I spent the day with the therapy department of a children's hospital. They treat small children whose muscles are too weak to lift their own arms, though the hands still work. They want a body-worn, unpowered support for both arms, an exoskeleton that a child can walk about in while eating and playing. They expect to fit about 15 a year, each for one measured child.

The first wearer is four years old and weighs 18 kg. She measures 575 mm round the chest over a shirt. Her upper arm is 195 mm long and 54 mm across, and her forearm is 55 mm across at most. An upper arm weighs 0.52 kg. A forearm with its hand weighs 0.41 kg, centred 120 mm from the elbow.

What they need:
- Each arm stays where she leaves it, at any height. A parent retunes it by hand, up to arms a quarter heavier.
- The upper arm goes from 65° below level to 25° above, and from straight out sideways to straight ahead.
- The forearm swings inward from 20° short of straight to 110°, and tilts from 40° below level to 60° above.
- The whole device weighs 1.2 kg at most. With both arms forward it is no wider than 460 mm, for the nursery chairs.
- It takes a brief 20 N push at the wrist from a guiding hand: up, down or sideways. Nobody will lift her by it.
- Moving gaps within reach of small fingers never close below 12 mm.
- It is used indoors, at home and at nursery, and leaves no grease on clothes.
- A parent puts it on and takes it off without tools, and can let the chest out 15 mm for a jumper.
- A broken part is replaced within a week, because she loses the use of her arms meanwhile.

The hospital pays from its own budget. Cost matters, but this is a mid-priced aid, not a cheap one. Processes and suppliers are open.

The designer's answer:

**What has to float**

The forearm and hand (0.41 kg) lie wholly in the support. Half of the upper arm (0.26 kg) bears at the elbow, and the shoulder carries the rest. That makes 0.67 kg, or 6.6 N, in each forearm trough. I set the upper arm's pivots 154 mm apart, so with the arm level the payload asks for 0.67 × 9.81 × 0.154 = 1.01 N m. The moving links weigh on the elbow like another 0.17 kg and add 0.26 N m, which gives 1.27 N m.

A counterweight 100 mm behind the shoulder would have to weigh 1.27 / (9.81 × 0.1) = 1.3 kg on each side, more than the whole device may weigh. I use rubber bands: they are light, and a parent can add or remove them by hand.

A single bar from shoulder to elbow would tilt the elbow's hinge with every lift, and the forearm would then fall to one side. Two parallel bars keep the elbow block upright, so swinging the forearm costs no effort. They also make the torque independent of where the forearm points.

The bands run from a post on the upper shoulder pin to one on the lower elbow pin. Their lever is just under 25 mm, so they must pull a little over 50 N. A 90 mm band stretched straight between the posts would be about a tenth weak at 30° above level. That is 0.11 N m, more than friction can hide. So the bands pass over a roller halfway along the upper bar. The stretch behind the roller keeps its length and takes up most of the free length, and the pull then grows with the distance from roller to elbow post.

I estimate 0.36, 1.27 and 1.13 N m at -75°, 0° and 30°, against needs of 0.33, 1.27 and 1.10. Bushes and wave washers should hold 0.08 N m either way. Three wide bands and one narrow trim band do this, and there is room for one more of each, or for two more trim bands.

The forearm is one beam on one pin. Its load sits 23 mm ahead of that pin and the beam adds a little, 0.17 N m in all. Three small bands give 0.18 N m, and six fit. Their error can reach 0.03 N m, and with washers like the upper arm's this pin would hold only about 0.02. Its own wave washers press three times as hard, with 45 N, and hold about 0.05 together with the bushes.

**A hinge above the elbow**

A hinge in line with the bars would be simplest, but it would lie 41.5 mm to the side of the arm's axis and drag the cuff along the forearm. Instead two horns rise from the elbow and forearm blocks, arch 40 mm inward and meet on an upright 6 mm pin above the arm. I set that pin 26 mm ahead of the child's elbow, so that the knuckle stays in front of the biceps when the arm hangs. This has a price, which I give in the check.

**Following the shoulder**

A rigid bracket would need the vest placed exactly. Two links on upright hinges, 60 and 76 mm long, let the shoulder block find its own place. The block's own hinge then gives the swing.

The back hinge has the worst of it. With the arm stretched out, the push acts 430 mm away and the payload 387 mm: 8.6 + 2.5 N m. The links' own weight adds a little, so I reckon on 11.5 to 12 N m. The hinge's bushes stand 34 mm apart, so each takes 340 to 350 N. That is why this fork is 40 mm high. Links and bridge are closed boxes 12 mm thick, stiff against twisting.

Both pieces at a hinge widen into wings that end the travel 11 to 13 mm from the pin. At the link hinge the push gives 20 × 0.37 = 7.4 N m, or 570 N on the wings. The wings press along the printed layers.

**Pieces for one child**

With 15 sets a year and bars, vest and troughs made to each child's measure, moulds make no sense. Thermoforming the vest would need a new form for every child. I sinter vest and troughs in PA12, 3 to 4.4 mm thick and lined with foam. The arms are filament-printed in ABS, each piece turned so that its main bending runs along the layers, where I count on 35 MPa against 18 between them. The elbow's horns are sintered in PA12 like the vest: a push loads their knuckles with 14 to 16 MPa between the layers, too near the 18 of ABS, while PA12 bears about 40 there. Bores for bushes are reamed in jigs, because printed holes are neither round nor in line enough.

The bars are 9 mm square, but their eyes can't be printed. A sideways push bends the upper bar's eye with 3.4 N m, and a section 5 × 4 mm has 13.3 mm³, so the stress is 255 MPa. I cut the eyes from aluminium 7075-T6, which yields at 480, and hold each in its bar with three spring pins.

Bought parts include ground shoulder screws, flanged self-lubricating nylon bushes, wave washers, brass inserts, spring pins and the bands. No joint needs grease. There are no cables.

**Small fingers**

The bars close towards each other as the arm drops. I offset each from its line of pins by 1.6 mm, which leaves 12.1 mm between them at -75°. A guard over the upper bar has skirts that lap the lower one and shut in the middle of the slot. The skirts keep 12 mm from the blocks.

The elbow's stop stands at 20°, and each horn's face 0.8 mm off the hinge's axis. That keeps the horns' feet 12.1 mm apart, with the stop's 1° of clearance used up. A stop at 15° and faces 0.3 mm off would let them close to 8.4 mm.

**Putting it together**

Back plate, chest strap and liner go on the vest first, then the bridge at one of three heights, 20 mm apart. Links and shoulder blocks follow, then the lower bars, the upper bars, the elbows and the forearms. The bands come last and loop on by hand. Every joint unscrews, so a broken piece can be printed again and swapped.

**Check against the brief**

- *Stays where left:* to be tested, and missed for a forearm that is swung far inward. By estimate the upper arm's error is 0.04 N m at most, against 0.08 of friction. The forearm's can reach 0.03, against about 0.05. Swung far inward it grows heavier, as described below, and sinks.
- *A quarter heavier:* to be tested, and by estimate just missed for the forearm. The upper arm's need rises to 1.52 N m, and four wide bands without a trim band give 1.56. With two trim bands the error between two of the settings could reach 0.095 N m, and the arm might creep there. So I supply a third for each arm: with three wide ones it gives 1.47 and cuts that error to 0.05. Elsewhere in the travel the bands pull up to 0.04 too much, so midway between two settings the weaker one must be taken, and tried for creep. The forearm then needs about 0.21 N m, halfway between three bands (0.18) and four (0.24), so I also supply a band of half the width, which fills that step. Over the whole tilt the error can still reach 0.03 × 1.25 + 0.015 = 0.053, just over what the washers and bushes hold, so this pin needs stiffer washers before it is tried.
- *Upper arm:* swing met, 0° to 120°. Lift missed: from -65° to 25° her elbow rises 195 × (sin 65° + sin 25°) = 259 mm, but the bars' -75° to 30° gives 154 × (sin 75° + sin 30°) = 226 mm. The pivots must stand at least 177 mm apart, and balance, strength and mass be reckoned again.
- *Forearm:* met axis by axis, 20° to 125° and -45° to 70°, but not in every combination. With the upper arm on its lowest stop, the knuckle meets the biceps if the forearm is below about -10° or above 20°. A level forearm swung in past about 30° slides forward in its cuff and feels up to 0.17 N m heavier. Moving the pin cures one and worsens the other. She eats with her forearm swung in, so the elbow must be designed anew, and a mock-up tried in both positions.
- *Mass:* to be weighed. Adding up the pieces gives 0.96 kg. That is inside 1.2, and leaves 0.24 kg for the longer bars, the new elbow, and the covers and catches that are called for below.
- *Width:* met as drawn. With both arms forward it is about 409 mm over the band posts, and 440 mm if the shoulder links point straight out. That leaves 10 mm on each side for the hinge covers.
- *20 N push:* met by calculation at the cuff, to be tested. Her wrist lies further out, so it must be measured and the sums repeated there. The bars reach about half of their strength and the bush seats 0.6 to 0.7. There is little left for abuse. The elbow knuckles bear 14 to 16 MPa of about 40 between layers, but in PA12 the horns bend more than they would in ABS.
- *Finger gaps:* missed. Each bar still closes on the nose of its own block, and the wings at the back, link and shoulder hinges close fully at the ends of their travel. The elbow horns' arches, which close to about 6 mm beside the knuckle, need rigid covers, as do the noses and wings. The covers' own edges must keep 12 mm from whatever moves towards them; their room and weight are to be worked out. The bars and horn feet have only 0.1 mm to spare and the skirts none, while one degree at the upper arm's lower stop costs the bars 0.4 mm. All three gaps must be widened by their tolerances.
- *No grease:* met. The moving pins run dry, in nylon or acetal.
- *On and off without tools:* missed. The chest strap and two cuff straps open by hand, but an empty arm springs upward, so it must be held while its cuff is opened. Rubber buffers soften the blow. Each shoulder needs a catch to hold the bar down first, and each cuff a closure that she can't open. Where the catch grips and how the cuff locks are to be worked out. The trough still tips up on its own small bands, so a hand must stay on it until it has a catch too.
- *Room for a jumper:* met, 20 mm.
- *Repair within a week:* to be tested. Delivery times aren't in yet, and whatever takes longer must be kept as a spare.
- *Cost:* not costed. A set must be priced for 15 a year before release.

The model that follows doesn't have the longer bars, the new elbow, the wider finger gaps, the covers, the catches, the cuff closures, the stiffer forearm washers or the extra bands for retuning yet. They hold up its release.

design.py (build123d, millimetres) builds the pieces and their assembly, and ends with product, the parts list, where each made piece names the folder of its shop programs. Its other words: bodies: what moves as one, the first standing still; joins: how the copies of a body hold; joints: a tree, each at 0 in the pose drawn; stops: copies that meet at the end of a range; loops: pins that close a linkage; springs: their two ends; order: each copy with the way it comes from, and how far; show: about six seconds of the product at work; stands: false if it is held, hung or bolted down; mounted: what a wall, door or bench holds; carries: the load of its use; yearly: how many are made in a year; spec: the ratings, loads, sizes and flows of such a product; drives: what moves each axis; tools: tool points with their payload. Part 1 of 2:

FILE: design.py
"""Paediatric a body-worn, unpowered support for both arms of a small child. Rubber bands carry the arms' weight."""

import math
from collections import namedtuple

from build123d import *


RIGHT, LEFT = -1, 1  # the wearer's sides, along x
SIDES = {"right": RIGHT, "left": LEFT}
FLIP = Rot(180, 0, 0)

# Travel of the axes. Upright hinges count forward and inward from the straight line, lifts count up from level.
# The elbow stops short of straight, so that its horns stay 12 to 17 apart at their feet and nip nothing
TRAVEL = {"back hinge": (-75, 45), "link hinge": (-60, 60), "shoulder swing": (0, 120),
          "shoulder lift": (-75, 30), "elbow swing": (20, 125), "forearm lift": (-45, 70)}
POSE = {"right": {"back hinge": 36, "link hinge": -34, "shoulder swing": 91, "shoulder lift": -44, "elbow swing": 23, "forearm lift": 20},
        "left": {"back hinge": 43, "link hinge": -32, "shoulder swing": 82, "shoulder lift": -59, "elbow swing": 28, "forearm lift": -9}}
# Each device is made to measure. Vest, bars, troughs and bands of this one are all for a four-year-old of 18 kg: 575 round the chest over a shirt,
# upper arm 195 long and 54 across, forearm 55 across at most
FOREARM_KG, HALF_UPPER_ARM_KG = 0.41, 0.26  # the first with its hand, the second bears at the elbow
FOREARM_CENTRE = 120  # from the child's elbow to the centre of forearm and hand
ELBOW_SETBACK = 26  # the child's elbow lies so far behind the horns' hinge, which then stays in front of the biceps down to the lift's stop
FINGER = 12  # the least room between the bars where they are bare, and between the guard's skirts and the blocks
PAYLOAD = FOREARM_KG + HALF_UPPER_ARM_KG  # in each trough
PUSH = 20  # N, briefly at the cuff, from the child or a guiding hand
# Where the other axes stand while one goes through all of its travel, so that the arm passes the chest
CLEAR_OF_VEST = {"back hinge": {"shoulder swing": 60}, "link hinge": {"back hinge": 0, "shoulder swing": 30},
                 "shoulder swing": {"shoulder lift": 0, "back hinge": 20}, "elbow swing": {"shoulder swing": 60}}

PLAY = 0.5  # between printed faces that move
FIT = 0.2  # between printed faces that locate
LEAD_IN = 0.3
PRESS = 0.05  # by which a bush, insert or spring pin is larger than its hole
PIN_UNDER, BUSH_OVER = 0.02, 0.04  # a ground pin under its size, and a pressed bush's bore over it
END_PLAY = 0.2

# Every joint of the arms runs on a ground steel pin, in two flanged polymer bushes that are pressed in from outside
Bush = namedtuple("Bush", "bore seat length flange flange_t")
HINGE_BUSH, PIVOT_BUSH = Bush(6, 8, 6, 12, 1), Bush(5, 6, 5, 10, 0.5)
Pin = namedtuple("Pin", "d head key thread pitch")  # low-head shoulder screws and barrel nuts
HINGE_PIN, PIVOT_PIN, ELBOW_PIN = Pin(6, 10, 3, 5, 0.8), Pin(5, 8, 2.5, 4, 0.7), Pin(6, 10, 3, 4, 0.7)
PIN_HEAD_T, PIN_THREAD_L, BARREL_DEPTH = 2, 8, 5.5

# Level pivots: a shoulder screw is tightened into the tapped eye, and a barrel nut onto its end, so that both turn with the bar.
# Tightened to 1.5 N m, they bear a sideways push at the cuff without gaping.
# Where no post stands, a wave washer lies under each head. Pressing with 15 N, each pair holds 0.015 N m; the forearm's press with 45 N and hold 0.045
EYE_T, JOURNAL_L = 4, 6
HEAD_AT = EYE_T / 2 + JOURNAL_L  # from a block's middle
WASHER_BORE, WASHER_H = 5.2, 0.5  # as fitted

# Other fasteners
CLEAR_M4, SINK_M4 = 4.5, 9  # the countersink takes an ISO 10642 head
INSERT_M4, INSERT_L, INSERT_HOLE = 5.6, 6, 7.7  # the hole for a heat-set insert that is 6.3 over its knurl
DOWEL_D, DOWEL_L, DOWEL_WALL = 2.5, 8, 0.3  # ISO 8751 light coiled spring pins, soft enough for the printed bars, in drilled holes
EDGE_R = 1.5

# Vest. A strip is a list of runs: length, radius of its inner face (0 is straight, under 0 bends outward), and the angle of the cone it lies on.
SHELL, FOAM, STRIP_W = 3, 3, 38
TILE, GROOVE_W, GROOVE_DEPTH, RIM_CHAMFER = 19, 2, 0.9, 0.8
LINK_Z = 202.4
CHEST_AT = (59, -77, LINK_Z - 48.5)  # where the left shoulder strap meets the side band
CHEST_TURN, CHEST_SLOPE, CHEST_LEAN = 26, 12, 27
SHOULDER_RUNS = [(94, 230, 0), (94, 49, 10), (33, 79, 18)]
SIDE_RUNS = [(40, 57, 0), (160, 76, -14)]
TAB_L = 8
BACK_Y, BACK_T, BACK_LAP = 63.6, 4.4, 5  # back panel
PAD_GAP, PAD_ACCESS = 0.5, 1  # the back pad has holes a little larger than the screw heads under it

# Chest closure: at each side the strap passes under a keeper of the vest, and folds back onto itself
WEB_W, WEB_T = 25, 1.5
KEEPER_AT, KEEPER_SLOT, KEEPER_L, KEEPER_R = 18.5, 2, 11, 1.75
KEEPER_RAIL_W, KEEPER_RAIL = 3, (-17, 8)
WEB_CORNER, WEB_BEND_R, WEB_TIP, WEB_POINT, WEB_SEAM = 11.5, 10, 36, 9, 22
CHEST_STRAP_DROP = 6.5

# Back mount
PLATE_T, RAIL_X, RAIL_W, RAIL_H, RAIL_PITCH, RAIL_ROWS = 4, 14, 12, 11, 20, 4
PLATE_OUTLINE = [(28, -79), (34, -58), (24, -36), (52, -8), (48, 13), (20, 18)]  # x, and height above the links' middle
PLATE_SCREWS = [(x * side, z) for x, z in ((37, -3), (RAIL_X, -67)) for side in (RIGHT, LEFT)]
BOSS_D, BOSS_H = 11, 7
BRIDGE_X, BRIDGE_Y, BRIDGE_GRIP, BRIDGE_TONGUE, BRIDGE_WINDOW = 60, 95, 10.5, 3, (13, 15)

# Shoulder links. A fork is as high as its screw's shoulder is long. With the arm stretched, push and weight tip the back hinge
# with 11.5 N m: 340 N on each bush, 9 MPa in its seat, and 15 MPa at the ends of the lug's bore.
INNER_L, OUTER_L, LINK_H, LINK_T, FORK_R, LUG_R = 60, 76, 35, 12, 9, 7
BACK_FORK_H, BACK_FORK_R = 40, 11  # the back hinge and the link hinge
# At each upright hinge both pieces widen into two wings. Their faces meet outside the fork's cheeks, over the link's whole height, and press along the layers.
# The push at the cuff brings 7.4 N m onto these stops (5.9 at the swing): 570 N, 6 MPa on the faces, 6 at most between the layers where ABS bears 18,
# and 21 along them at the bushes' seats (25 at the swing) where it bears 35
WING_ANGLE, WING_TIP_R = 60, 1  # from the lug's middle line to each face
WING_R, WING_RUN, SWING_WING_R, SWING_WING_RUN = 15.5, 18, 14, 11  # from the pin to a wing's tip, and to where it has run out into the flank
LINK_WALL, LINK_END, LINK_RIDGE = 3.4, 4, 2  # links and bridge are closed boxes, stiff against twisting
CHEEK = HINGE_BUSH.length + 2 * END_PLAY - PLAY  # the lug runs on the ends of the bushes

# Blocks and parallelogram
BLOCK_W, BLOCK_R, BLOCK_BACK, PIN_GAP, PIN_BOSS = 19, 8.5, 15, 25, 6
PIN_SKEW = 2.5  # the lower pins lie behind the upper ones, which makes up for the bands' way over the roller
LOWER_PIN = Vector(-PIN_SKEW, -PIN_GAP)
BLOCK_EDGE_R, SEAM_R, SWING_OFFSET = 2.5, 1.2, 25
BAR_L, BAR, BAR_START = 154, 9, 7
SEAT = BAR / 2  # from a block's or bar's middle to where a band post or the roller's screw bears
EYE_R, HEEL_R, HEEL_FROM, HEEL_ANGLE = 5, 10.5, 80, 102  # the eye's heel is the stop of a lift
BUFFER_AT, BUFFER_W, BUFFER_L, OVERRUN = 7.9, 5, 7, 20  # under the heel at the top of the shoulder lift, and the degrees that it gives
TANG_W, SOCKET_LEAD = 5, 0.5  # inside the bar
# rise: from the line of the pins to the bar's inner face, so that the two bars are still FINGER apart at the lowest lift.
# Three spring pins carry each tang's pull and twist. A long tang ends under the guard or the rib, and its pins stand where it is bent least
Tang = namedtuple("Tang", "rise length pins")
ARM_TANG, FOREARM_TANG = Tang(1.6, 44, (35, 41, 47)), Tang(0, 22, (12.5, 19, 25.5))
GUARD_W, GUARD_TOP, GUARD_START, GUARD_SLANT = 14, 1.8, 33, 48
SKIRT_T, SKIRT_LAP, SKIRT_R = 1.8, 3, 3  # the guard's skirts lap the lower bar by so much where the bars are furthest apart
RIB_H = 3.5  # on the lower bar's back

# Elbow; heights from the elbow block's upper pin
HORN_T, HORN_GAP, HORN_REACH, KNUCKLE_R = 9, 0.8, 40, 10.5
KNUCKLE_Z, KNUCKLE_H, UPPER_KNUCKLE_H, ELBOW_PIN_L = 26.5, 15, 10, 20
UPPER_KNUCKLE_EDGE, LOWER_KNUCKLE_EDGE = 3, 3.5  # well rounded, and the pin's head is sunk into the lower one, where the sleeve brushes it
UPPER_FLOOR, LOWER_FLOOR = KNUCKLE_Z + PLAY, KNUCKLE_Z - KNUCKLE_H
KNUCKLE_TOP, ELBOW_PIN_Z = UPPER_FLOOR + UPPER_KNUCKLE_H, LOWER_FLOOR + PIN_HEAD_T  # the lower horn has end play above and below its bushes
KNUCKLE_TAIL, KNUCKLE_TAIL_R = 12, 4  # the upper knuckle runs out into its arch like a drop
BUSH_SEAT, BUSH_FLANGE, BUSH_FLANGE_T = 10, 12, 1  # in the upper knuckle
UPPER_SCREWS, LOWER_SCREWS, HORN_GRIP = (-5.5, -19.5), (-10, -24), 6.6
KEY_W, KEY_H, KEY_T = 10, 4, 1.2
DOG_IN, DOG_OUT, DOG_ANGLE, DOG_Z = 8, 13.5, 35, 20  # the stop, under the upper knuckle
DOG_OVERRUN = 1  # degrees, so that the elbow has its whole travel as printed
FOOT_IN, FOOT_OUT, ARCH_IN, ARCH_OUT = HORN_REACH - BLOCK_W / 2, HORN_REACH + BLOCK_W / 2, 33, 47.5
# outlines: distance out from the axis, height, corner radius
UPPER_HORN = [(FOOT_IN, -PIN_GAP - BLOCK_R, 2), (FOOT_IN, -2, 6), (ARCH_IN, 3, 6), (ARCH_IN, DOG_Z, 15), (KNUCKLE_R + 1, DOG_Z, 2), (KNUCKLE_R + 1, UPPER_FLOOR, 1),
              (3, UPPER_FLOOR, 0), (3, KNUCKLE_TOP - PLAY, 0), (13, KNUCKLE_TOP - PLAY, 8), (19, 33, 4), (ARCH_OUT, 33, 26), (ARCH_OUT, 4, 4), (FOOT_OUT, 0, 4),
              (FOOT_OUT, -PIN_GAP - BLOCK_R, 2)]
LOWER_HORN = [(FOOT_IN, -32, 2), (FOOT_IN, -6, 6), (ARCH_IN, -1, 4), (ARCH_IN, 15.5, 14), (3, 15.5, 0), (3, KNUCKLE_Z, 0), (ARCH_OUT, KNUCKLE_Z, 26),
              (ARCH_OUT, -1, 4), (FOOT_OUT, -5, 4), (FOOT_OUT, -32, 2)]
ELBOW_OFFSET = BLOCK_BACK + HORN_T + HORN_GAP

# Forearm; along and above its pin
FOREARM_DROP, FOREARM_GAP, FOREARM_L, FOREARM_HOLES = 7.5, 20, 56, (35, 50)
TROUGH_FROM, TROUGH_BOWL, TROUGH_TO = -3, 20, 77
TROUGH_R, TROUGH_SIDE, TROUGH_TOP, TROUGH_WALL, TROUGH_WRAP, TROUGH_LIP, TONGUE_DEPTH = 28.5, 10, 15, 22.5, 160, 3, 18
LOBE_R, LOBE_DROP = 4.5, 3  # the tongue ends in a round lobe under the forearm block
TROUGH_FOAM = 2  # it leaves 53, and gives to 55; where the bowl begins, 70 from the elbow, the forearm is 51 across
STANDOFF_FROM, STANDOFF_TO, STANDOFF_LIP = 29, 55.5, 1.6  # between bar and trough
CUFF_W, CUFF_AT, CUFF_START, CUFF_LAP = 20, 66, 3, 21
CUFF_TURN_R, CUFF_SLOPE, CUFF_ARCH_R, CUFF_CORNER_R = 8, 40, 45, 3
PAYLOAD_AT = FOREARM_KG * FOREARM_CENTRE / PAYLOAD - ELBOW_OFFSET - ELBOW_SETBACK  # 23 ahead of the pin, inside the bowl

# Band posts, rollers and bands
POST_D, POST_STEM, POST_SEAT, POST_CAP, POST_BORE, HEAD_ROOM = 7, 14.8, 16, 12.5, 4.1, 8
SPOOL_BORE, SPOOL_ROOM = 5.1, 8.5  # of what turns on a pivot screw
POST_PIN_L, ROLLER_PIN_L = 20, 18
GROOVE_FROM, GROOVE_TO, CAP_T = BLOCK_W / 2, 20.5, 3.4  # the room for the upper bands, from the blocks' middle
ROLLER_Z, ROLLER_BOSS, ROLLER_RAMP = -2, 5.5, 18  # the roller's screw lies under the line of the pins, in a boss of the upper bar
ROLLER_D, ROLLER_FLANGE, ROLLER_RIM = 8, 17, 1.5
UPPER_BAND_W, TRIM_BAND_W, UPPER_BAND_T = 2.1, 0.6, 2.1  # as stretched
FOREARM_BAND_W, FOREARM_BAND_T = 1.5, 0.8  # as sold, though they thin when stretched
UPPER_BANDS_AT, TRIM_BANDS_AT, FOREARM_BANDS_AT = (12.9, 15.1, 17.3), (18.8,), (15.2, 16.8, 18.4)  # from the blocks' middle

# A turned stem with a cap, which is recessed down to the seat of a screw's head
Post = namedtuple("Post", "stem stem_l cap length bore seat room edge")
BAND_POST = Post(POST_D, POST_STEM, POST_CAP, POST_STEM + CAP_T, POST_BORE, POST_SEAT, HEAD_ROOM, EDGE_R)
PIVOT_POST = Post(POST_D, GROOVE_TO - HEAD_AT, POST_CAP, GROOVE_TO + CAP_T - HEAD_AT, SPOOL_BORE, POST_PIN_L - JOURNAL_L, SPOOL_ROOM, EDGE_R)
ELBOW_BUSH = Post(BUSH_SEAT + PRESS, UPPER_KNUCKLE_H - BUSH_FLANGE_T, BUSH_FLANGE, UPPER_KNUCKLE_H, ELBOW_PIN.d, ELBOW_PIN_Z + ELBOW_PIN_L - UPPER_FLOOR, HEAD_ROOM, PLAY)


def polar(radius, angle):
    return Vector(radius, 0).rotate(Axis.Z, angle)


def sector(inner, outer, start, end):
    with BuildSketch() as face:
        with BuildLine():
            small, large = (CenterArc((0, 0), radius, start, end - start) for radius in (inner, outer))
            Line(small @ 0, large @ 0)
            Line(small @ 1, large @ 1)
        make_face()
    return face.sketch


# ---------------------------------------------------------------- strips that wrap round the body

def curve(radius, angle):
    return abs(radius) * math.radians(angle), radius, 0


def bend_of(run):
    """The axis that a run curves about, in the frame at its start (X across, Y along, Z away from the body), and its angle."""
    length, radius, cone = run
    tilt = math.radians(cone)
    way = Vector(-math.cos(tilt), 0, -math.sin(tilt)) * math.copysign(1, radius)
    return Axis((0, 0, -radius), way), math.degrees(length / (abs(radius) * math.cos(tilt)))


def station(start, runs, distance=math.inf):
    """The frame at that distance along a strip, or at its end."""
    for length, radius, cone in runs:
        step = min(length, distance)
        if step <= 0:
            break
        if radius:
            axis, angle = bend_of((step, radius, cone))
            start = start * Pos(0, 0, -radius) * Location((0, 0, 0), axis.direction, angle) * Pos(0, 0, radius)
        else:
            start = start * Pos(0, step)
        distance -= step
    return start


def strip(start, runs, outline):
    """The section (points across and outward) carried along the runs."""
    with BuildPart() as part:
        for run in runs:
            with BuildSketch(Plane(start * Rot(90, 0, 0))):
                Polygon(*outline, align=None)
            if run[1]:
                axis, angle = bend_of(run)
                revolve(axis=axis.located(start), revolution_arc=angle)
            else:
                extrude(amount=-run[0])
            start = station(start, [run])
    return part.part


def flat_section(width, low, high):
    return [(-width / 2, low), (width / 2, low), (width / 2, high), (-width / 2, high)]


def shell_section(width):
    x, c = width / 2, RIM_CHAMFER
    return [(-x, 0), (x, 0), (x, SHELL - c), (x - c, SHELL), (c - x, SHELL), (-x, SHELL - c)]


def groove_section(x=0, face=SHELL):
    return [(x, face - GROOVE_DEPTH), (x + GROOVE_W, face + GROOVE_DEPTH), (x - GROOVE_W, face + GROOVE_DEPTH)]


def cross_grooves(start, runs, width, first):
    """The grooves between the rows of tiles."""
    length = sum(run[0] for run in runs)
    return [strip(station(start, runs, s) * Rot(0, 0, 90) * Pos(0, -width / 2 - 1), [(width + 2, 0, 0)], groove_section())
            for s in range(first, int(length) - 4, TILE)]


def handed(part, side, drawn, plane):
    return part if side == drawn else mirror(part, plane)


# ---------------------------------------------------------------- vest

CHEST = Pos(*CHEST_AT) * Rot(0, 0, CHEST_TURN) * Rot(90 - CHEST_SLOPE, 0, 0) * Rot(0, 0, -CHEST_LEAN)
SHOULDER_START = CHEST * Pos(0, STRIP_W / 2)
SIDE_START = CHEST * Pos(STRIP_W / 2, 0) * Rot(0, 0, -90)
BACK = Plane((0, BACK_Y, 0), x_dir=(-1, 0, 0), z_dir=(0, 1, 0))
PLATE = Location(BACK) * Pos(0, LINK_Z, BACK_T)
FRONT_L = STRIP_W + TAB_L
KEEPER = CHEST * Pos(-KEEPER_AT, 0, SHELL) * Rot(0, 0, 90)  # on the left front tab: Y toward the breastbone, Z away from the body
KEEPER_TOP = KEEPER_SLOT + 2 * KEEPER_R


def back_outline():
    # The back panel, between the rear ends of the shoulder straps and side bands
    ends = [station(SIDE_START, SIDE_RUNS), station(SHOULDER_START, SHOULDER_RUNS)]
    seen = lambda point: Vector(point.X, point.Z)
    low, under_arm, over_arm, neck = (seen((end * Pos(way * (STRIP_W / 2 + LEAD_IN), PAD_GAP)).position) for end in ends for way in (1, -1))
    leaving, arriving = (seen(Plane(end).y_dir) for end in ends)
    with BuildSketch() as panel:
        with BuildLine():
            Spline((0, low.Y + 3), low, tangents=((1, 0), (1, -0.2)))
            Line(low, under_arm)
            Spline(under_arm, over_arm, tangents=(leaving, -arriving), tangent_scalars=(0.8, 0.8))
            Line(over_arm, neck)
            Spline(neck, (0, neck.Y - 5), tangents=((-1, -0.4), (-1, 0)))
            mirror(about=Plane.YZ)
        make_face()
    return panel.sketch


def keeper():
    """A bar on two rails, for the chest strap."""
    (rear, front), top = KEEPER_RAIL, KEEPER_TOP + WEB_T
    with BuildPart() as part:
        with BuildSketch(Plane.YZ) as rail:
            Polygon((rear, -SHELL / 2), (front, -SHELL / 2), (front, top), (rear + top, top), (rear, 1), align=None)
            fillet(rail.vertices().group_by(Axis.Y)[-1], 2)
        extrude(amount=WEB_W / 2 + PLAY + KEEPER_RAIL_W, both=True)
        Box(WEB_W + 2 * PLAY, 2 * STRIP_W, 4 * top, mode=Mode.SUBTRACT)
        with BuildSketch(Plane.YZ):
            with Locations((0, KEEPER_SLOT + KEEPER_R)):
                SlotOverall(KEEPER_L, 2 * KEEPER_R)
        extrude(amount=WEB_W / 2 + 1, both=True)
    return part.part


def vest_half():
    """The left shoulder strap and side band, with their tiles and the keeper."""
    lap = [(BACK_LAP, 0, 0)]
    strips = [(SHOULDER_START * Pos(0, -TILE), [(TILE, 0, 0), *SHOULDER_RUNS], TILE + 2),
              (SIDE_START * Pos(0, -FRONT_L), [(FRONT_L, 0, 0), *SIDE_RUNS], FRONT_L + 2)]
    with BuildPart() as half:
        for start, runs, _ in strips:
            add(strip(start, runs + lap, shell_section(STRIP_W)))
        add(strip(SHOULDER_START * Pos(0, -STRIP_W - 1), [(STRIP_W + 1, 0, 0), *SHOULDER_RUNS], groove_section()), mode=Mode.SUBTRACT)
        add(strip(SIDE_START * Pos(0, -TILE - 6), [(TILE + 6, 0, 0), *SIDE_RUNS], groove_section()), mode=Mode.SUBTRACT)
        for start, runs, first in strips:
            add(cross_grooves(start, runs, STRIP_W, first), mode=Mode.SUBTRACT)
        add(KEEPER * keeper())
    return half.part


def make_vest():
    half = vest_half()
    with BuildPart() as vest:
        extrude(BACK * back_outline(), BACK_T, dir=BACK.z_dir)
        plate = Location(BACK) * Pos(0, LINK_Z)
        add([strip(plate * Pos(k * TILE, -100), [(130, 0, 0)], groove_section(face=BACK_T + LEAD_IN / 2)) for k in range(-3, 4)], mode=Mode.SUBTRACT)
        add([strip(plate * Pos(90, (0.3 - k) * TILE) * Rot(0, 0, 90), [(180, 0, 0)], groove_section(face=BACK_T + LEAD_IN / 2)) for k in range(1, 5)], mode=Mode.SUBTRACT)
        with Locations(*(plate * Pos(x, z) * FLIP for x, z in PLATE_SCREWS)):
            CounterSinkHole(CLEAR_M4 / 2, SINK_M4 / 2, BACK_T + 1, 90)
        add([half, mirror(half, Plane.YZ, mode=Mode.PRIVATE)])
    return vest.part


# The liner is closed-cell foam, glued in
def pad_runs(name):
    """Start and runs of the left shoulder pad or side pad."""
    if name == "shoulder":
        (length, radius, cone), *rest = SHOULDER_RUNS
        return station(SHOULDER_START, SHOULDER_RUNS, PAD_GAP), [(length - PAD_GAP, radius, cone), *rest]
    return SIDE_START * Pos(0, -FRONT_L), [(FRONT_L, 0, 0), *SIDE_RUNS]


def make_shoulder_pad(side):
    return handed(strip(*pad_runs("shoulder"), flat_section(STRIP_W, -FOAM, 0)), side, LEFT, Plane.YZ)


def make_side_pad(side):
    return handed(strip(*pad_runs("side"), flat_section(STRIP_W, -FOAM, 0)), side, LEFT, Plane.YZ)


def make_back_pad():
    with BuildPart() as pad:
        extrude(Pos(0, -LINK_Z) * back_outline(), FOAM, dir=(0, 0, 1))
        with Locations(*PLATE_SCREWS):
            Hole((SINK_M4 + PAD_ACCESS) / 2)
    return pad.part


def keeper_frame(side):
    plane = Plane(KEEPER)
    turn = lambda v: Vector(v.X * side, v.Y, v.Z)
    return Location(Plane(turn(plane.origin), turn(plane.x_dir) * side, turn(plane.z_dir)))


def tab_runs():
    """A strap tab, from its free tip round the keeper's bar to its sewn end. Both legs bend into the plane of the chest strap, which lies between them."""
    bend = math.atan2(Plane(CHEST).z_dir.X, Plane(CHEST).x_dir.X)
    fold = KEEPER_R - KEEPER_L / 2
    rear = WEB_CORNER - fold - WEB_BEND_R * math.tan(bend / 2)
    front = [(rear - (2 * KEEPER_R * math.cos(bend) - WEB_T) / math.sin(bend), 0, 0), curve(WEB_BEND_R, math.degrees(bend)), (WEB_TIP, 0, 0)]
    tip = station(Pos(0, fold, KEEPER_TOP), front) * Rot(0, 0, 180)
    return tip, [*reversed(front), curve(KEEPER_R, 180), (rear, 0, 0), curve(-WEB_BEND_R, math.degrees(bend)), (WEB_SEAM, 0, 0)]


def tab_corners():
    """What is cut off the free end, to leave a point."""
    with BuildSketch() as corners:
        Polygon((0, 0), (WEB_W, 2 * WEB_POINT), (WEB_W, -1), (-WEB_W, -1), (-WEB_W, 2 * WEB_POINT), align=None)
    return corners.sketch


def make_strap_tab():
    """Tape with hooks and loops on the same face, so that it closes on the chest strap and on itself. The fold halves the pull on the lap of 27 x 25:
    worn down to 0.07 N/mm2 it holds 90 N against the 26 of the arms' weight, and 55 with the vest let out by 20."""
    tip, runs = tab_runs()
    with BuildPart() as tab:
        add(strip(tip, runs, flat_section(WEB_W, 0, WEB_T)))
        extrude(tip * tab_corners(), WEB_T + PLAY, both=True, mode=Mode.SUBTRACT)
    return tab.part


def chest_strap_frame():
    tip = Plane(KEEPER * tab_runs()[0])
    return Location(Plane((0, tip.origin.Y, tip.origin.Z), (1, 0, 0), tip.z_dir)) * Pos(0, -CHEST_STRAP_DROP, -WEB_T)


def make_chest_strap():
    """Loop tape. Its ends slope with the tabs, whose rear legs are sewn to its back."""
    start, runs = tab_runs()
    seam = Plane(chest_strap_frame().inverse() * KEEPER * station(start, runs[:-1]))
    low, high = sorted((seam.origin + seam.x_dir * way * WEB_W / 2 for way in (1, -1)), key=lambda corner: corner.Y)
    level = lambda corner, y: corner + seam.y_dir * (y - corner.Y) / seam.y_dir.Y
    half = [(corner.X, corner.Y) for corner in (level(low, -WEB_W / 2), low, high, level(high, WEB_W / 2))]
    with BuildPart() as strap:
        with BuildSketch() as outline:
            Polygon(*half, *((-x, y) for x, y in reversed(half)), align=None)
            fillet(outline.vertices(), 2)
        extrude(amount=WEB_T)
    return strap.part


# ---------------------------------------------------------------- features that the printed links share

def hexagon(across_flats):
    with BuildSketch() as outline:
        RegularPolygon(across_flats / 2, 6, major_radius=False, rotation=30)
    return outline.sketch


def cut_bore(mouth, diameter, depth):
    """A flat-bottomed bore with a lead-in."""
    r = diameter / 2
    with BuildSketch(Plane(mouth * Rot(90, 0, 0))) as section:
        Polygon((0, -depth), (r, -depth), (r, -LEAD_IN), (r + LEAD_IN, 0), (0, 0), align=None)
    revolve(section.sketch.faces(), Axis(mouth), mode=Mode.SUBTRACT)


def both_ends(middle, length):
    return [middle * Rot(turn, 0, 0) * Pos(0, 0, length / 2) for turn in (0, 180)]


def cut_bush_seat(mouth, bush, sunk, depth):
    """The bore for a flanged bush, and a recess in which its flange's face lies so far sunk."""
    floor = sunk + bush.flange_t
    cut_bore(mouth, bush.flange + 2 * FIT, floor)
    cut_bore(mouth * Pos(0, 0, -floor), bush.seat, depth - floor)


def fork_faces(travel):
    """The angles at which a fork's two faces meet the wings of the next link."""
    low, high = travel
    return low - WING_ANGLE, high + WING_ANGLE


def wings(first, second, reach=WING_R, run=WING_RUN, width=LINK_T):
    """The end of a piece that runs along X from a hinge's pin. Its stop faces lie at the two angles."""
    tips = polar(reach, first), polar(reach, second)
    with BuildSketch() as outline:
        Polygon((0, 0), tips[0], (run, -width / 2), (run, width / 2), tips[1], align=None)
        fillet([outline.vertices().sort_by_distance(tip)[0] for tip in tips], WING_TIP_R)
    return outline.sketch


def fork_wings(travel):
    """For a fork whose link runs along X from the pin."""
    low, high = fork_faces(travel)
    return wings(high - 180, low + 180)


def lug_wings(fork_radius, *sizes):
    """They stand clear of the fork's cheeks, and so meet its faces only far from the pin."""
    with BuildSketch() as outline:
        add(wings(-WING_ANGLE, WING_ANGLE, *sizes))
        Circle(fork_radius + PLAY, mode=Mode.SUBTRACT)
    return outline.sketch


def fork_room(travel):
    """What the next link's lug and wings sweep between the cheeks."""
    with BuildSketch() as room:
        Circle(LUG_R + PLAY)
        add(sector(LUG_R, WING_R, *fork_faces(travel)))
    return room.sketch


def cut_fork(place, height, travel):
    extrude(place * fork_room(travel), height / 2 - CHEEK, both=True, mode=Mode.SUBTRACT)
    for mouth in both_ends(place, height):
        cut_bush_seat(mouth, HINGE_BUSH, END_PLAY, height / 2)


def cut_hollow(start, end, height):
    """The room inside a link, between two points of its plan. It is gabled, and prints without support."""
    x, z, ridge = LINK_T / 2 - LINK_WALL, height / 2 - LINK_WALL, LINK_RIDGE / 2
    eaves = z - 1.5 * (x - ridge)
    with BuildSketch(Plane(start, (end - start).cross(Vector(0, 0, -1)), end - start)) as section:
        Polygon((-x, -z), (x, -z), (x, eaves), (ridge, z), (-ridge, z), (-x, eaves), align=None)
    extrude(section.sketch, (end - start).length, dir=end - start, mode=Mode.SUBTRACT)


def lug_height(fork_height):
    return fork_height - 2 * (CHEEK + PLAY)


def lug(fork_height, fork_radius):
    """The tongue of an upright hinge. The screw's shoulder is a push fit in all of its height."""
    height, root = lug_height(fork_height), fork_radius + PLAY
    with BuildPart() as part:
        with BuildSketch():
            Circle(LUG_R)
            Rectangle(root + 1, LINK_T, align=(Align.MIN, Align.CENTER))
        extrude(amount=height / 2, both=True)
        chamfer(part.edges().filter_by(Plane.XY), PLAY)
        for mouth in both_ends(Pos(), height):
            cut_bore(mouth, HINGE_PIN.d, height / 2)
    return part.part


# ---------------------------------------------------------------- back mount and shoulder links

RAIL_HOLES = [(side * RAIL_X, (0.5 - row) * RAIL_PITCH) for row in range(RAIL_ROWS) for side in (RIGHT, LEFT)]
BRIDGE_FOOT = BACK_Y + BACK_T + RAIL_H - BRIDGE_Y


def make_back_plate():
    # Two rails with a row of inserts set the height of the arms
    bottom, top = PLATE_OUTLINE[0][1], PLATE_OUTLINE[-1][1]
    with BuildPart() as plate:
        with BuildSketch() as wings:
            Polygon(*PLATE_OUTLINE, *((-x, z) for x, z in reversed(PLATE_OUTLINE)), align=None)
            fillet(wings.vertices(), 9)
        extrude(amount=PLATE_T)
        fillet(plate.edges().group_by(Axis.Z)[-1], EDGE_R)
        with BuildSketch():
            with Locations((0, (top + bottom) / 2 + 1)), GridLocations(2 * RAIL_X, 0, 2, 1):
                SlotOverall(top - bottom - 7, RAIL_W, rotation=90)
        extrude(amount=RAIL_H)
        chamfer(plate.edges().group_by(Axis.Z)[-1], PLAY)
        with BuildSketch():
            with Locations((0, (top + bottom) / 2 + 1)):
                SlotOverall(top - bottom - 2 * RAIL_W, 2 * RAIL_X - RAIL_W - 2, rotation=90)
        extrude(amount=PLATE_T, mode=Mode.SUBTRACT)
        with Locations(*PLATE_SCREWS[:2]):
            Cylinder(BOSS_D / 2, BOSS_H + 2, align=(Align.CENTER, Align.CENTER, Align.MIN))
        for x, z in RAIL_HOLES:
            cut_bore(Pos(x, z, RAIL_H), INSERT_M4, INSERT_HOLE)
        for x, z in PLATE_SCREWS:
            cut_bore(Pos(x, z) * FLIP, INSERT_M4, BOSS_H)
    return plate.part


def make_back_bridge():
    # Its foot lies on both rails, all round the screws, and a tongue locates it between them
    with BuildPart() as bridge:
        with BuildSketch() as plan:
            Rectangle(2 * BRIDGE_X, LINK_T)
            with Locations((0, BRIDGE_FOOT)):
                Rectangle(2 * RAIL_X + RAIL_W - 2, -BRIDGE_FOOT, align=(Align.CENTER, Align.MIN))
            fillet(plan.vertices().filter_by(lambda v: abs(v.Y) < LINK_T and abs(v.X) < BRIDGE_X - 1), 4)
            with Locations((-BRIDGE_X, 0)):
                Circle(BACK_FORK_R)
                add(fork_wings(TRAVEL["back hinge"]))
            mirror(about=Plane.YZ)
            with Locations((0, (BRIDGE_FOOT + LINK_T / 2) / 2 - 1)):
                RectangleRounded(*BRIDGE_WINDOW, 3, mode=Mode.SUBTRACT)
        extrude(amount=BACK_FORK_H / 2, both=True)
        chamfer(bridge.edges().filter_by(Plane.XY), PLAY)
        with BuildSketch():
            with Locations((0, BRIDGE_FOOT)):
                Trapezoid(2 * RAIL_X - RAIL_W - 2 * FIT, BRIDGE_TONGUE, 85, align=(Align.CENTER, Align.MIN), rotation=180)
        extrude(amount=BACK_FORK_H / 2 - 1, both=True)
        for side in (RIGHT, LEFT):
            cut_fork(Pos(side * BRIDGE_X, 0) * Rot(0, 0, 180) * Rot(0, 90 + 90 * side, 0), BACK_FORK_H, TRAVEL["back hinge"])
            cut_hollow(Vector(side * (RAIL_X + HEAD_ROOM), 0), Vector(side * (BRIDGE_X - BACK_FORK_R - 2), 0), BACK_FORK_H)
        with Locations(*(Pos(x, LINK_T / 2, z) * Rot(-90, 0, 0) for x, z in RAIL_HOLES[:4])):
            CounterBoreHole(CLEAR_M4 / 2, HEAD_ROOM / 2, LINK_T / 2 - BRIDGE_FOOT - BRIDGE_GRIP)
    return bridge.part


LINK_ROOT = BACK_FORK_R + PLAY


def link(plan, length, height, travel, hollow):
    """A lug at the origin and a fork at the far end. Turned over, it fits the other side."""
    with BuildPart() as part:
        extrude(plan, height / 2, both=True)
        chamfer(part.edges().filter_by(Plane.XY), RIM_CHAMFER)
        add(lug(BACK_FORK_H, BACK_FORK_R))
        cut_fork(Pos(length, 0), height, travel)
        cut_hollow(*hollow, height)
    return part.part


def make_inner_link():
    travel = TRAVEL["link hinge"]
    with BuildSketch() as plan:
        add(lug_wings(BACK_FORK_R))
        with Locations((INNER_L / 2, 0)):
            Rectangle(INNER_L - 2 * WING_RUN, LINK_T)
        with Locations(Pos(INNER_L, 0) * Rot(0, 0, 180)):
            Circle(BACK_FORK_R)
            add(fork_wings(travel))
    return link(plan.sketch, INNER_L, BACK_FORK_H, travel, [Vector(x, 0) for x in (LINK_ROOT + LINK_END, INNER_L - LINK_ROOT)])


def make_outer_link():
    """It passes behind the swing's pin. The shoulder block lands on its front when swung inward, and on its end when swung outward."""
    travel, pin, half = TRAVEL["shoulder swing"], Vector(OUTER_L, 0), LINK_T / 2
    rear, front = (pin + polar(reach, angle) for reach, angle in zip((SWING_WING_R, WING_R), fork_faces(travel)))
    heel = pin - Vector(0, SWING_WING_R)
    with BuildSketch() as plan:
        with BuildLine():
            Polyline(rear, pin, front, (WING_RUN, half), (WING_RUN, -half), heel)
            RadiusArc(heel, rear, -SWING_WING_R)
        make_face()
        fillet(plan.vertices().sort_by_distance(rear)[0], WING_TIP_R)
        add(lug_wings(BACK_FORK_R))
        with Locations(pin):
            Circle(FORK_R)
    return link(plan.sketch, OUTER_L, LINK_H, travel, [Vector(LINK_ROOT + LINK_END, 0), front - Vector(0, half)])


# ---------------------------------------------------------------- blocks

def pin_frame(z=0, x=0, side=LEFT):
    """On a level pin, with Z toward the outside of that arm."""
    return Pos(x, 0, z) * Rot(-90 * side, 0, 0)


def end_room(pin, angle, way):
    """A line just behind the end of a bar that has swung to that angle about the pin."""
    root = pin + polar(BAR_START - PLAY, angle)
    return [root, root + polar(2 * BAR_START, angle + 90 * way)]


def block(back, second, travel, shoulders):
    """A clevis for two pins, the upper one at the origin. The bars run in its wide slot, and the eyes in its narrow one, where their heels land."""
    low, high = travel
    far, floor, lean = 3 * BLOCK_R, second.Y - BLOCK_R, math.atan(second.X / second.Y)
    nose = lambda z: (BLOCK_R / math.cos(lean) + z * math.tan(lean), z)
    with BuildPart() as part:
        with BuildSketch(Plane.XZ) as side_view:
            Polygon((-back, BLOCK_R), (-back, floor), nose(floor), nose(BLOCK_R), align=None)
            fillet(side_view.vertices().sort_by(Axis.X)[-2:], BLOCK_R)
        extrude(amount=BLOCK_W / 2, both=True)
        fillet(part.edges().filter_by(Plane.XZ).filter_by(lambda e: e.center().X > -back + 1), BLOCK_EDGE_R)
        with BuildSketch(Plane.XZ):
            top, bottom = polar(HEEL_R + PLAY, high + HEEL_ANGLE), second + polar(HEEL_R + PLAY, low - HEEL_ANGLE)
            SlotCenterPoint(second / 2, (0, 0), 2 * (EYE_R + PLAY))
            Polygon(top, (0, 0), second, bottom, (bottom.X, second.Y - far), (far, second.Y - far), (far, far), (top.X, far), align=None)
        extrude(amount=EYE_T / 2 + PLAY, both=True, mode=Mode.SUBTRACT)
        with BuildSketch(Plane.XZ):
            Rectangle(2 * far, 4 * far)
            Polygon(*shoulders, (-2 * far, -2 * far), (-2 * far, far), align=None, mode=Mode.SUBTRACT)
            with Locations((0, 0), second):
                Circle(PIN_BOSS, mode=Mode.SUBTRACT)
        extrude(amount=BAR / 2 + PLAY, both=True, mode=Mode.SUBTRACT)
    return part.part


def cut_level_pivot(pin, gap):
    """gap: between the bushes' flanges and the heads of the pin."""
    for mouth in both_ends(pin_frame(pin.Y, pin.X), BLOCK_W):
        cut_bush_seat(mouth, PIVOT_BUSH, BLOCK_W / 2 - HEAD_AT + gap, BLOCK_W / 2)


BUFFER = Rot(90, 0, 0) * Rot(0, 0, TRAVEL["shoulder lift"][1] + HEEL_ANGLE)  # X along the heel's face at the top of the lift, Y the way it moves


def arm_block(back):
    """The first pin carries a post, and has the buffer's pocket behind it. The second has the wave washers."""
    low, high = TRAVEL["shoulder lift"]
    first = Vector(0, 0)
    inner, outer = (BUFFER_AT + way * (BUFFER_W / 2 + FIT) for way in (-1, 1))
    with BuildPart() as part:
        add(block(back, LOWER_PIN, (low, high), [*reversed(end_room(first, high + OVERRUN, 1)), first, LOWER_PIN, *end_room(LOWER_PIN, low, -1)]))
        with BuildSketch(Plane(BUFFER)):
            Polygon((EYE_R - 1, -1), (HEEL_R, -1), (HEEL_R + PLAY, 0), (HEEL_R + PLAY, BUFFER_L / 2), (outer, BUFFER_L), (inner, BUFFER_L), align=None)
        extrude(amount=EYE_T / 2 + PLAY, both=True, mode=Mode.SUBTRACT)
        cut_level_pivot(first, END_PLAY)
        cut_level_pivot(LOWER_PIN, WASHER_H)
    return part.part


def make_buffer():
    """Rubber of 90 Shore A. An empty arm that is let go rises with 1.35 J: its two buffers give 2.7 mm and take 0.8 J at 330 N,
    and the links take the rest. That is 17 MPa in the block, 14 in a bar and 160 in a tang."""
    with BuildPart() as buffer:
        with BuildSketch():
            RectangleRounded(BUFFER_W, BUFFER_L, PLAY)
        extrude(amount=EYE_T / 2, both=True)
    return buffer.part


def insert_frame(back, z):
    """On a block's back, with Z pointing out of it."""
    return Pos(-back, 0, z) * Rot(0, -90, 0)


def add_horn_seat(part, seats):
    """Two inserts and a key on a block's back, whose rim is rounded into a seam with the horn's foot."""
    fillet(part.faces().sort_by(Axis.X)[0].edges(), SEAM_R)
    for seat in seats:
        cut_bore(seat, INSERT_M4, INSERT_HOLE)
    with BuildSketch(Plane((seats[0].position + seats[1].position) / 2, (0, 1, 0), (-1, 0, 0))) as key:
        Rectangle(KEY_W, KEY_H)
    extrude(key.sketch, KEY_T, taper=20)


SWING = Pos(-SWING_OFFSET, 0, BLOCK_R - LINK_H / 2)
ELBOW_BACK = BLOCK_BACK + PIN_SKEW
ELBOW_INSERTS = [insert_frame(ELBOW_BACK, -PIN_GAP - z) for z in UPPER_SCREWS]
FOREARM_INSERTS = [insert_frame(BLOCK_BACK, FOREARM_DROP + z) for z in LOWER_SCREWS]
FOREARM_PIN = Vector(0, -FOREARM_GAP)


def make_shoulder_block():
    back = SWING_OFFSET - FORK_R - PLAY
    with BuildPart() as part:
        add(arm_block(back))
        extrude(SWING * lug_wings(FORK_R, SWING_WING_R, SWING_WING_RUN, BLOCK_W), LINK_H / 2, both=True)
        add(SWING * lug(LINK_H, FORK_R))
    return part.part


def make_elbow_block():
    """The shoulder block's clevis, used upside down."""
    with BuildPart() as part:
        add(arm_block(ELBOW_BACK))
        add_horn_seat(part, ELBOW_INSERTS)
    return part.part


def make_forearm_block():
    """The eye's heel ends the way down, and the bar's top face the way up. In the upper pin's place a boss takes the post's insert from either side."""
    low, high = TRAVEL["forearm lift"]
    pin = FOREARM_PIN
    with BuildPart() as part:
        add(block(BLOCK_BACK, pin, (low, TRAVEL["shoulder lift"][1]), [pin + polar(2 * FOREARM_GAP, high), pin, *end_room(pin, low, -1)]))
        cut_level_pivot(pin, WASHER_H)
        with Locations(pin_frame()):
            Cylinder(PIN_BOSS - FIT, BAR)
        for mouth in both_ends(pin_frame(), BLOCK_W):
            cut_bore(mouth, POST_D + FIT, BLOCK_W / 2 - SEAT)
        for mouth in both_ends(pin_frame(), 2 * SEAT):
            cut_bore(mouth, INSERT_M4, SEAT)
        add_horn_seat(part, FOREARM_INSERTS)
    return part.part


# ---------------------------------------------------------------- bars

def eye_outline(tang):
    """The tang stands to one side of the pin, so that the two bars clear each other with the arm hanging."""
    low, high, end = tang.rise + (BAR - TANG_W) / 2, tang.rise + (BAR + TANG_W) / 2, BAR_START + tang.length
    shoulder = Vector(BAR_START, high + RIM_CHAMFER)
    with BuildSketch() as outline:
        Circle(EYE_R)
        Polygon(polar(EYE_R, -40), (BAR_START, tang.rise), (BAR_START, low), (end, low), (end, high), (BAR_START, high), shoulder, polar(HEEL_R, HEEL_FROM), (0, 0), align=None)
        add(sector(EYE_R - 1, HEEL_R, HEEL_FROM, HEEL_ANGLE))
        chamfer(outline.vertices().group_by(Axis.X)[-1], RIM_CHAMFER)
        fillet(outline.vertices().sort_by_distance(polar(HEEL_R, HEEL_ANGLE))[0], PLAY)
    return outline.sketch


def make_eye(tang):
    """Aluminium 7075-T6, which yields at 480 MPa; tapped M4. Pushed sideways at the cuff, the level arm bends the upper bar's eye with 3.4 N m
    and the lower one's with 1.9: 260 MPa at the socket's mouth, 185 at the first spring pin, 80 N on the socket's walls and 16 MPa in the bar."""
    with BuildPart() as eye:
        extrude(eye_outline(tang), EYE_T / 2, both=True)
        Hole(PIVOT_PIN.thread / 2)
        with Locations(*((x, tang.rise + BAR / 2) for x in tang.pins)):
            Hole(DOWEL_D / 2)
    return eye.part


def bar_ends(length):
    return [Pos(), Pos(length, 0) * Rot(0, 0, 180)]


def dowel_frames(end, tang):
    return [end * pin_frame(tang.rise + BAR / 2, x) for x in tang.pins]


def cut_tang_socket(end, tang):
    mouth = Plane(end * Pos(BAR_START, 0, tang.rise + BAR / 2) * Rot(0, 90, 0))
    with BuildSketch(mouth) as socket:
        Rectangle(TANG_W + FIT, EYE_T + FIT)
    extrude(socket.sketch, tang.length + PLAY, mode=Mode.SUBTRACT)
    with BuildSketch(mouth) as lead:
        Rectangle(TANG_W + FIT + 2 * SOCKET_LEAD, EYE_T + FIT + 2 * SOCKET_LEAD)
    extrude(lead.sketch, SOCKET_LEAD + FIT, taper=45, mode=Mode.SUBTRACT)
    with Locations(*dowel_frames(end, tang)):
        Hole(DOWEL_D / 2, BAR)


def bar_stock(end, tang):
    with BuildPart() as part:
        with Locations((BAR_START, 0, tang.rise)):
            Box(end - BAR_START, BAR, BAR, align=(Align.MIN, Align.CENTER, Align.MIN))
        chamfer(part.edges().filter_by(Axis.X), PLAY)
    return part.part


ROLLER = pin_frame(ROLLER_Z, BAR_L / 2)
BAR_BACK = ARM_TANG.rise + BAR


def make_lower_bar():
    """The push at the cuff squeezes it with 330 N at the lowest lift. With its rib it is then bent with 18 MPa, and buckles at 1300 N."""
    with BuildPart() as bar:
        add(bar_stock(BAR_L - BAR_START, ARM_TANG))
        with BuildSketch(Plane.XZ):
            with Locations((BAR_L / 2, BAR_BACK - 1)):
                Trapezoid(BAR_L - 2 * (GUARD_START - RIB_H), RIB_H + 1, GUARD_SLANT, align=(Align.CENTER, Align.MIN))
        extrude(amount=BAR / 2, both=True)
        chamfer(bar.edges().group_by(Axis.Z)[-1].filter_by(Axis.X), PLAY)
        for end in bar_ends(BAR_L):
            cut_tang_socket(end, ARM_TANG)
    return bar.part


def make_upper_bar():
    """The boss under it takes the roller's insert from either side."""
    with BuildPart() as bar:
        add(bar_stock(BAR_L - BAR_START, ARM_TANG))
        with BuildSketch(Plane.XZ):
            with Locations((BAR_L / 2, ROLLER_Z)):
                Circle(ROLLER_BOSS)
                toe, root = polar(ROLLER_BOSS, -60), ARM_TANG.rise + 1 - ROLLER_Z
                Polygon((-toe.X, toe.Y), toe, (ROLLER_RAMP, root), (-ROLLER_RAMP, root), align=None)
        extrude(amount=BAR / 2, both=True)
        for end in bar_ends(BAR_L):
            cut_tang_socket(end, ARM_TANG)
        for mouth in both_ends(ROLLER, BAR):
            cut_bore(mouth, INSERT_M4, BAR / 2)
    return bar.part


def make_bar_guard():
    """The cover of the upper bar, which it stiffens. Its skirts reach down past the lower bar's inner face at every lift, and shut in the slot
    and the roller's boss. Below the bar they keep a finger's room from both blocks."""
    rise, room = ARM_TANG.rise, BLOCK_R + FINGER
    top, hem = BAR_BACK + GUARD_TOP, -(LOWER_PIN.length + rise + SKIRT_LAP)
    ear = GUARD_START - (top - rise) / math.tan(math.radians(GUARD_SLANT))
    elbow, lower_pin = Vector(BAR_L, 0), LOWER_PIN.rotate(Axis.Z, -TRAVEL["shoulder lift"][1])
    with BuildSketch() as shoulder_room:
        Circle(LOWER_PIN.length + room)
        split(bisect_by=Plane.XZ.offset(-rise))
    with BuildPart() as guard:
        with BuildSketch(Plane.XZ) as side_view:
            Polygon((ear, rise), (ear, hem), (BAR_L - ear, hem), (BAR_L - ear, rise), (BAR_L - GUARD_START, top), (GUARD_START, top), align=None)
            add(shoulder_room.sketch, mode=Mode.SUBTRACT)
            SlotCenterPoint(elbow + lower_pin / 2, elbow, 2 * room, mode=Mode.SUBTRACT)
            fillet(side_view.vertices().group_by(Axis.Y)[0], SKIRT_R)
            fillet([*side_view.vertices().group_by(Axis.X)[0], *side_view.vertices().group_by(Axis.X)[-1]], 1)
        extrude(amount=GUARD_W / 2, both=True)
        chamfer(guard.edges().group_by(Axis.Z)[-1].filter_by(Axis.X), 1)
        for width, height in ((BAR + 2 * FIT, BAR_BACK), (GUARD_W - 2 * SKIRT_T, rise + PLAY)):
            with Locations((BAR_L / 2, 0, height)):
                Box(BAR_L, width, top - hem, align=(Align.CENTER, Align.CENTER, Align.MAX), mode=Mode.SUBTRACT)
        for mouth in both_ends(ROLLER, GUARD_W):
            cut_bore(mouth, PIVOT_PIN.d + 2 * LEAD_IN, GUARD_W / 2)
    return guard.part


def make_forearm_bar():
    with BuildPart() as bar:
        add(bar_stock(FOREARM_L, FOREARM_TANG))
        chamfer(bar.faces().sort_by(Axis.X)[-1].edges(), PLAY)
        cut_tang_socket(Pos(), FOREARM_TANG)
        with Locations(*(pin_frame(BAR / 2, x) for x in FOREARM_HOLES)):
            Hole(CLEAR_M4 / 2)
    return bar.part


# ---------------------------------------------------------------- elbow horns, drawn for the right arm about the elbow's axis

def horn_screws(way, screws, side=RIGHT):
    """On the face of a horn's foot, with Z pointing out of it."""
    return [Pos(way * HORN_GAP, side * HORN_REACH, z) * Rot(0, -90 * way, 0) for z in screws]


def horn(way, outline, screws, knuckle, edge, tail=False):
    """A foot on a block's back, and an arch over the child's arm. way: -1 behind the axis, 1 before it. knuckle: its underside and top; tail: it runs out into the arch."""
    foot = way * (HORN_GAP + HORN_T)
    with BuildPart() as boss:
        with BuildSketch(Plane.XY.offset(knuckle[0])):
            if tail:
                add(loop([(Vector(0, 0), KNUCKLE_R), (Vector(foot - way * HORN_T / 2, -KNUCKLE_TAIL), KNUCKLE_TAIL_R)]))
            else:
                Circle(KNUCKLE_R)
        extrude(amount=knuckle[1] - knuckle[0])
        fillet(boss.edges().group_by(Axis.Z)[-1 if way < 0 else 0], edge)
        split(bisect_by=Plane((foot, 0, 0), z_dir=(-way, 0, 0)))
    with BuildPart() as part:
        with BuildSketch(Plane.YZ.offset(way * HORN_GAP)) as arch:
            Polygon(*((-out, z) for out, z, _ in outline), align=None)
            for out, z, radius in outline:
                if radius:
                    fillet(arch.vertices().sort_by_distance((-out, z, 0))[0], radius)
        extrude(amount=way * HORN_T)
        rim = part.edges().filter_by(Plane.YZ).filter_by(lambda e: e.center().Y < -3.1)
        fillet(rim, EDGE_R)
        add(boss.part)
        with Locations(*horn_screws(way, screws)):
            CounterBoreHole(CLEAR_M4 / 2, HEAD_ROOM / 2, HORN_T - HORN_GRIP)
        with Locations((foot, -HORN_REACH, sum(screws) / 2)):
            Box(2 * (KEY_T + FIT), KEY_W + FIT, KEY_H + FIT, mode=Mode.SUBTRACT)
    return part.part


def make_upper_horn(side):
    top = Pos(0, 0, KNUCKLE_TOP)
    with BuildPart() as part:
        add(horn(-1, UPPER_HORN, UPPER_SCREWS, (UPPER_FLOOR, KNUCKLE_TOP), UPPER_KNUCKLE_EDGE, tail=True))
        extrude(Pos(0, 0, DOG_Z) * sector(DOG_IN, DOG_OUT, 270 - DOG_ANGLE, 270), UPPER_FLOOR + 1 - DOG_Z, dir=(0, 0, 1))
        cut_bore(top, BUSH_FLANGE + 2 * FIT, BUSH_FLANGE_T)
        cut_bore(top * Pos(0, 0, -BUSH_FLANGE_T), BUSH_SEAT, UPPER_KNUCKLE_H)
    return handed(part.part, side, RIGHT, Plane.XZ)

def make_lower_horn(side):
    """The upper horn's dog runs in the recess of its knuckle."""
    low, high = TRAVEL["elbow swing"]
    with BuildPart() as part:
        add(horn(1, LOWER_HORN, LOWER_SCREWS, (LOWER_FLOOR, KNUCKLE_Z), LOWER_KNUCKLE_EDGE))
        recess = sector(DOG_IN - PLAY, DOG_OUT, 270 - DOG_ANGLE - high - DOG_OVERRUN, 270 - low + DOG_OVERRUN)
        extrude(Pos(0, 0, DOG_Z - PLAY) * recess, KNUCKLE_H, dir=(0, 0, 1), mode=Mode.SUBTRACT)
        cut_bush_seat(Pos(0, 0, KNUCKLE_Z), HINGE_BUSH, END_PLAY - PLAY, KNUCKLE_H / 2)
        cut_bush_seat(Pos(0, 0, LOWER_FLOOR) * FLIP, HINGE_BUSH, PIN_HEAD_T + END_PLAY, KNUCKLE_H / 2)
    return handed(part.part, side, RIGHT, Plane.XZ)


# ---------------------------------------------------------------- forearm trough, drawn for the right arm about the forearm's pin

def trough_frame(x, y=TROUGH_SIDE + SHELL, z=TROUGH_TOP):
    """At the top of the trough's high outer wall, heading down."""
    return Location(Plane((x, y, z), x_dir=(-1, 0, 0), z_dir=(0, -1, 0)))


TROUGH_RUNS = [(TROUGH_WALL, 0, 0), curve(TROUGH_R, TROUGH_WRAP), (TROUGH_LIP, 0, 0)]
PAD_FROM, PAD_TO = TROUGH_BOWL, TROUGH_TO
PAD_START = trough_frame((PAD_FROM + PAD_TO) / 2)
PAD_TONGUE, PAD_TONGUE_L = TROUGH_BOWL - TROUGH_FROM, TROUGH_WALL - TROUGH_FOAM


def make_trough(side):
    middle, length = (TROUGH_FROM + TROUGH_TO) / 2, TROUGH_TO - TROUGH_FROM
    start, depth = trough_frame(middle), 2 * (TROUGH_R + SHELL)
    with BuildPart() as trough:
        add(strip(start, TROUGH_RUNS, shell_section(length)))
        add(cross_grooves(start, TROUGH_RUNS, length, TILE + 1), mode=Mode.SUBTRACT)
        add([strip(start, TROUGH_RUNS, groove_section(middle - TROUGH_TO + k * TILE)) for k in (1, 2, 3)], mode=Mode.SUBTRACT)
        with BuildSketch(Plane.XZ) as elbow_room:
            Polygon((TROUGH_FROM - 1, -TONGUE_DEPTH), (TROUGH_FROM - 1, -depth), (TROUGH_BOWL + 1, -depth), (TROUGH_BOWL - 3, -TONGUE_DEPTH + 1), align=None)
            fillet(elbow_room.vertices().sort_by(Axis.Y)[-1], 5)
            with Locations((TROUGH_FROM + LOBE_R - PLAY, LOBE_R - TONGUE_DEPTH - LOBE_DROP)):
                Circle(LOBE_R, mode=Mode.SUBTRACT)
        extrude(amount=-2 * depth, mode=Mode.SUBTRACT)
        with Locations((TROUGH_BOWL - 2, TROUGH_SIDE + TROUGH_R, 0)):
            Box(length, depth, depth, align=(Align.MAX, Align.MIN, Align.CENTER), mode=Mode.SUBTRACT)
        with BuildSketch(Plane.XZ.offset(-SEAT + STANDOFF_LIP)):  # a channel that locates the forearm bar
            with Locations(((STANDOFF_FROM + STANDOFF_TO) / 2, -BAR / 2)):
                RectangleRounded(STANDOFF_TO - STANDOFF_FROM, BAR + 2 * (FIT + STANDOFF_LIP), 1)
        extrude(amount=SEAT - STANDOFF_LIP - TROUGH_SIDE - SHELL / 2)
        with Locations((middle, 0, -BAR / 2)):
            Box(length, BAR, BAR + 2 * FIT, mode=Mode.SUBTRACT)
        for x in FOREARM_HOLES:
            cut_bore(pin_frame(-BAR / 2, x, RIGHT) * Pos(0, 0, -SEAT), INSERT_M4, INSERT_L + PLAY)
    return handed(trough.part, side, RIGHT, Plane.XZ)


def make_trough_pad(side):
    with BuildPart() as pad:
        add(strip(PAD_START, TROUGH_RUNS, flat_section(PAD_TO - PAD_FROM, -TROUGH_FOAM, 0)))
        add(strip(trough_frame(PAD_FROM - PAD_TONGUE / 2), [(PAD_TONGUE_L, 0, 0)], flat_section(PAD_TONGUE, -TROUGH_FOAM, 0)))
    return handed(pad.part, side, RIGHT, Plane.XZ)


def cuff_runs():
    """Back-to-back hook-and-loop tape: under the trough, over the wrist, and down onto its own beginning."""
    start = trough_frame(0, TROUGH_SIDE, TROUGH_TOP - CUFF_START)
    under = [(TROUGH_WALL - CUFF_START, 0, 0), curve(TROUGH_R + SHELL, TROUGH_WRAP), (TROUGH_LIP, 0, 0), curve(CUFF_TURN_R, 270 - TROUGH_WRAP - CUFF_SLOPE)]
    over = curve(CUFF_ARCH_R, CUFF_SLOPE)
    climb = (TROUGH_TOP + 1 - station(start, [*under, over]).position.Z) / math.sin(math.radians(CUFF_SLOPE))
    runs = [*under, (climb, 0, 0), over]
    across = station(start, runs).position.Y - CUFF_CORNER_R - (TROUGH_SIDE - WEB_T - FIT / 2)
    return start, [*runs, (across, 0, 0), curve(CUFF_CORNER_R, 90), (CUFF_LAP, 0, 0)]


def make_cuff_strap():
    return strip(*cuff_runs(), flat_section(CUFF_W, 0, WEB_T))


# ---------------------------------------------------------------- turned pieces

def turned(profile):
    """The profile (radius, height) revolved about Z."""
    with BuildPart() as part:
        with BuildSketch(Plane.XZ):
            Polygon(*profile, align=None)
        revolve(axis=Axis.Z)
    return part.part


def make_post(sizes):
    stem, cap, bore, room = (d / 2 for d in (sizes.stem, sizes.cap, sizes.bore, sizes.room))
    neck, top = sizes.stem_l, sizes.length
    with BuildPart() as post:
        add(turned([(bore, 0), (stem - LEAD_IN, 0), (stem, LEAD_IN), (stem, neck), (cap - LEAD_IN, neck), (cap, neck + LEAD_IN), (cap, top),
                    (room, top), (room, sizes.seat), (bore, sizes.seat)]))
        fillet(post.edges().group_by(Axis.Z)[-1].sort_by(SortBy.RADIUS)[-1], sizes.edge)
    return post.part


ROLLER_AT = GUARD_W / 2 + END_PLAY
ROLLER_GROOVE = GROOVE_FROM - ROLLER_AT, GROOVE_TO - ROLLER_AT
ROLLER_L, ROLLER_SEAT = ROLLER_GROOVE[1] + CAP_T, SEAT + ROLLER_PIN_L - END_PLAY - ROLLER_AT


def make_band_roller():
    """Its flanges stand above two strands, one on the other."""
    barrel, flange, bore, recess = ROLLER_D / 2, ROLLER_FLANGE / 2, SPOOL_BORE / 2, SPOOL_ROOM / 2
    near, far = ROLLER_GROOVE
    with BuildPart() as roller:
        add(turned([(bore, 0), (barrel, 0), (barrel, near - ROLLER_RIM), (flange, near - ROLLER_RIM), (flange, near), (barrel, near), (barrel, far), (flange, far),
                    (flange, ROLLER_L), (recess, ROLLER_L), (recess, ROLLER_SEAT), (bore, ROLLER_SEAT)]))
        fillet(roller.edges().group_by(Axis.Z)[-1].sort_by(SortBy.RADIUS)[-1], EDGE_R)
    return roller.part


# ---------------------------------------------------------------- rubber bands

def loop(wheels):
    """The face inside a taut line that runs clockwise round (centre, radius) wheels; it passes a negative radius on the other side."""
    touches = []
    for (a, ra), (b, rb) in zip(wheels, wheels[1:] + wheels[:1]):
        normal = (b - a).normalized().rotate(Axis.Z, math.degrees(math.acos((ra - rb) / (b - a).length)))
        touches.append((a + normal * ra, b + normal * rb))
    with BuildSketch() as face:
        with BuildLine():
            for (start, end), (onward, _) in zip(touches, touches[1:] + touches[:1]):
                Line(start, end)
                TangentArc(end, onward, tangent=end - start)
        make_face()
    return face.sketch


def band(width, outside, inside):
    with BuildPart() as part:
        with BuildSketch(Plane.XZ):
            add(loop(outside))
            add(loop(inside), mode=Mode.SUBTRACT)
        extrude(amount=width / 2, both=True)
    return part.part
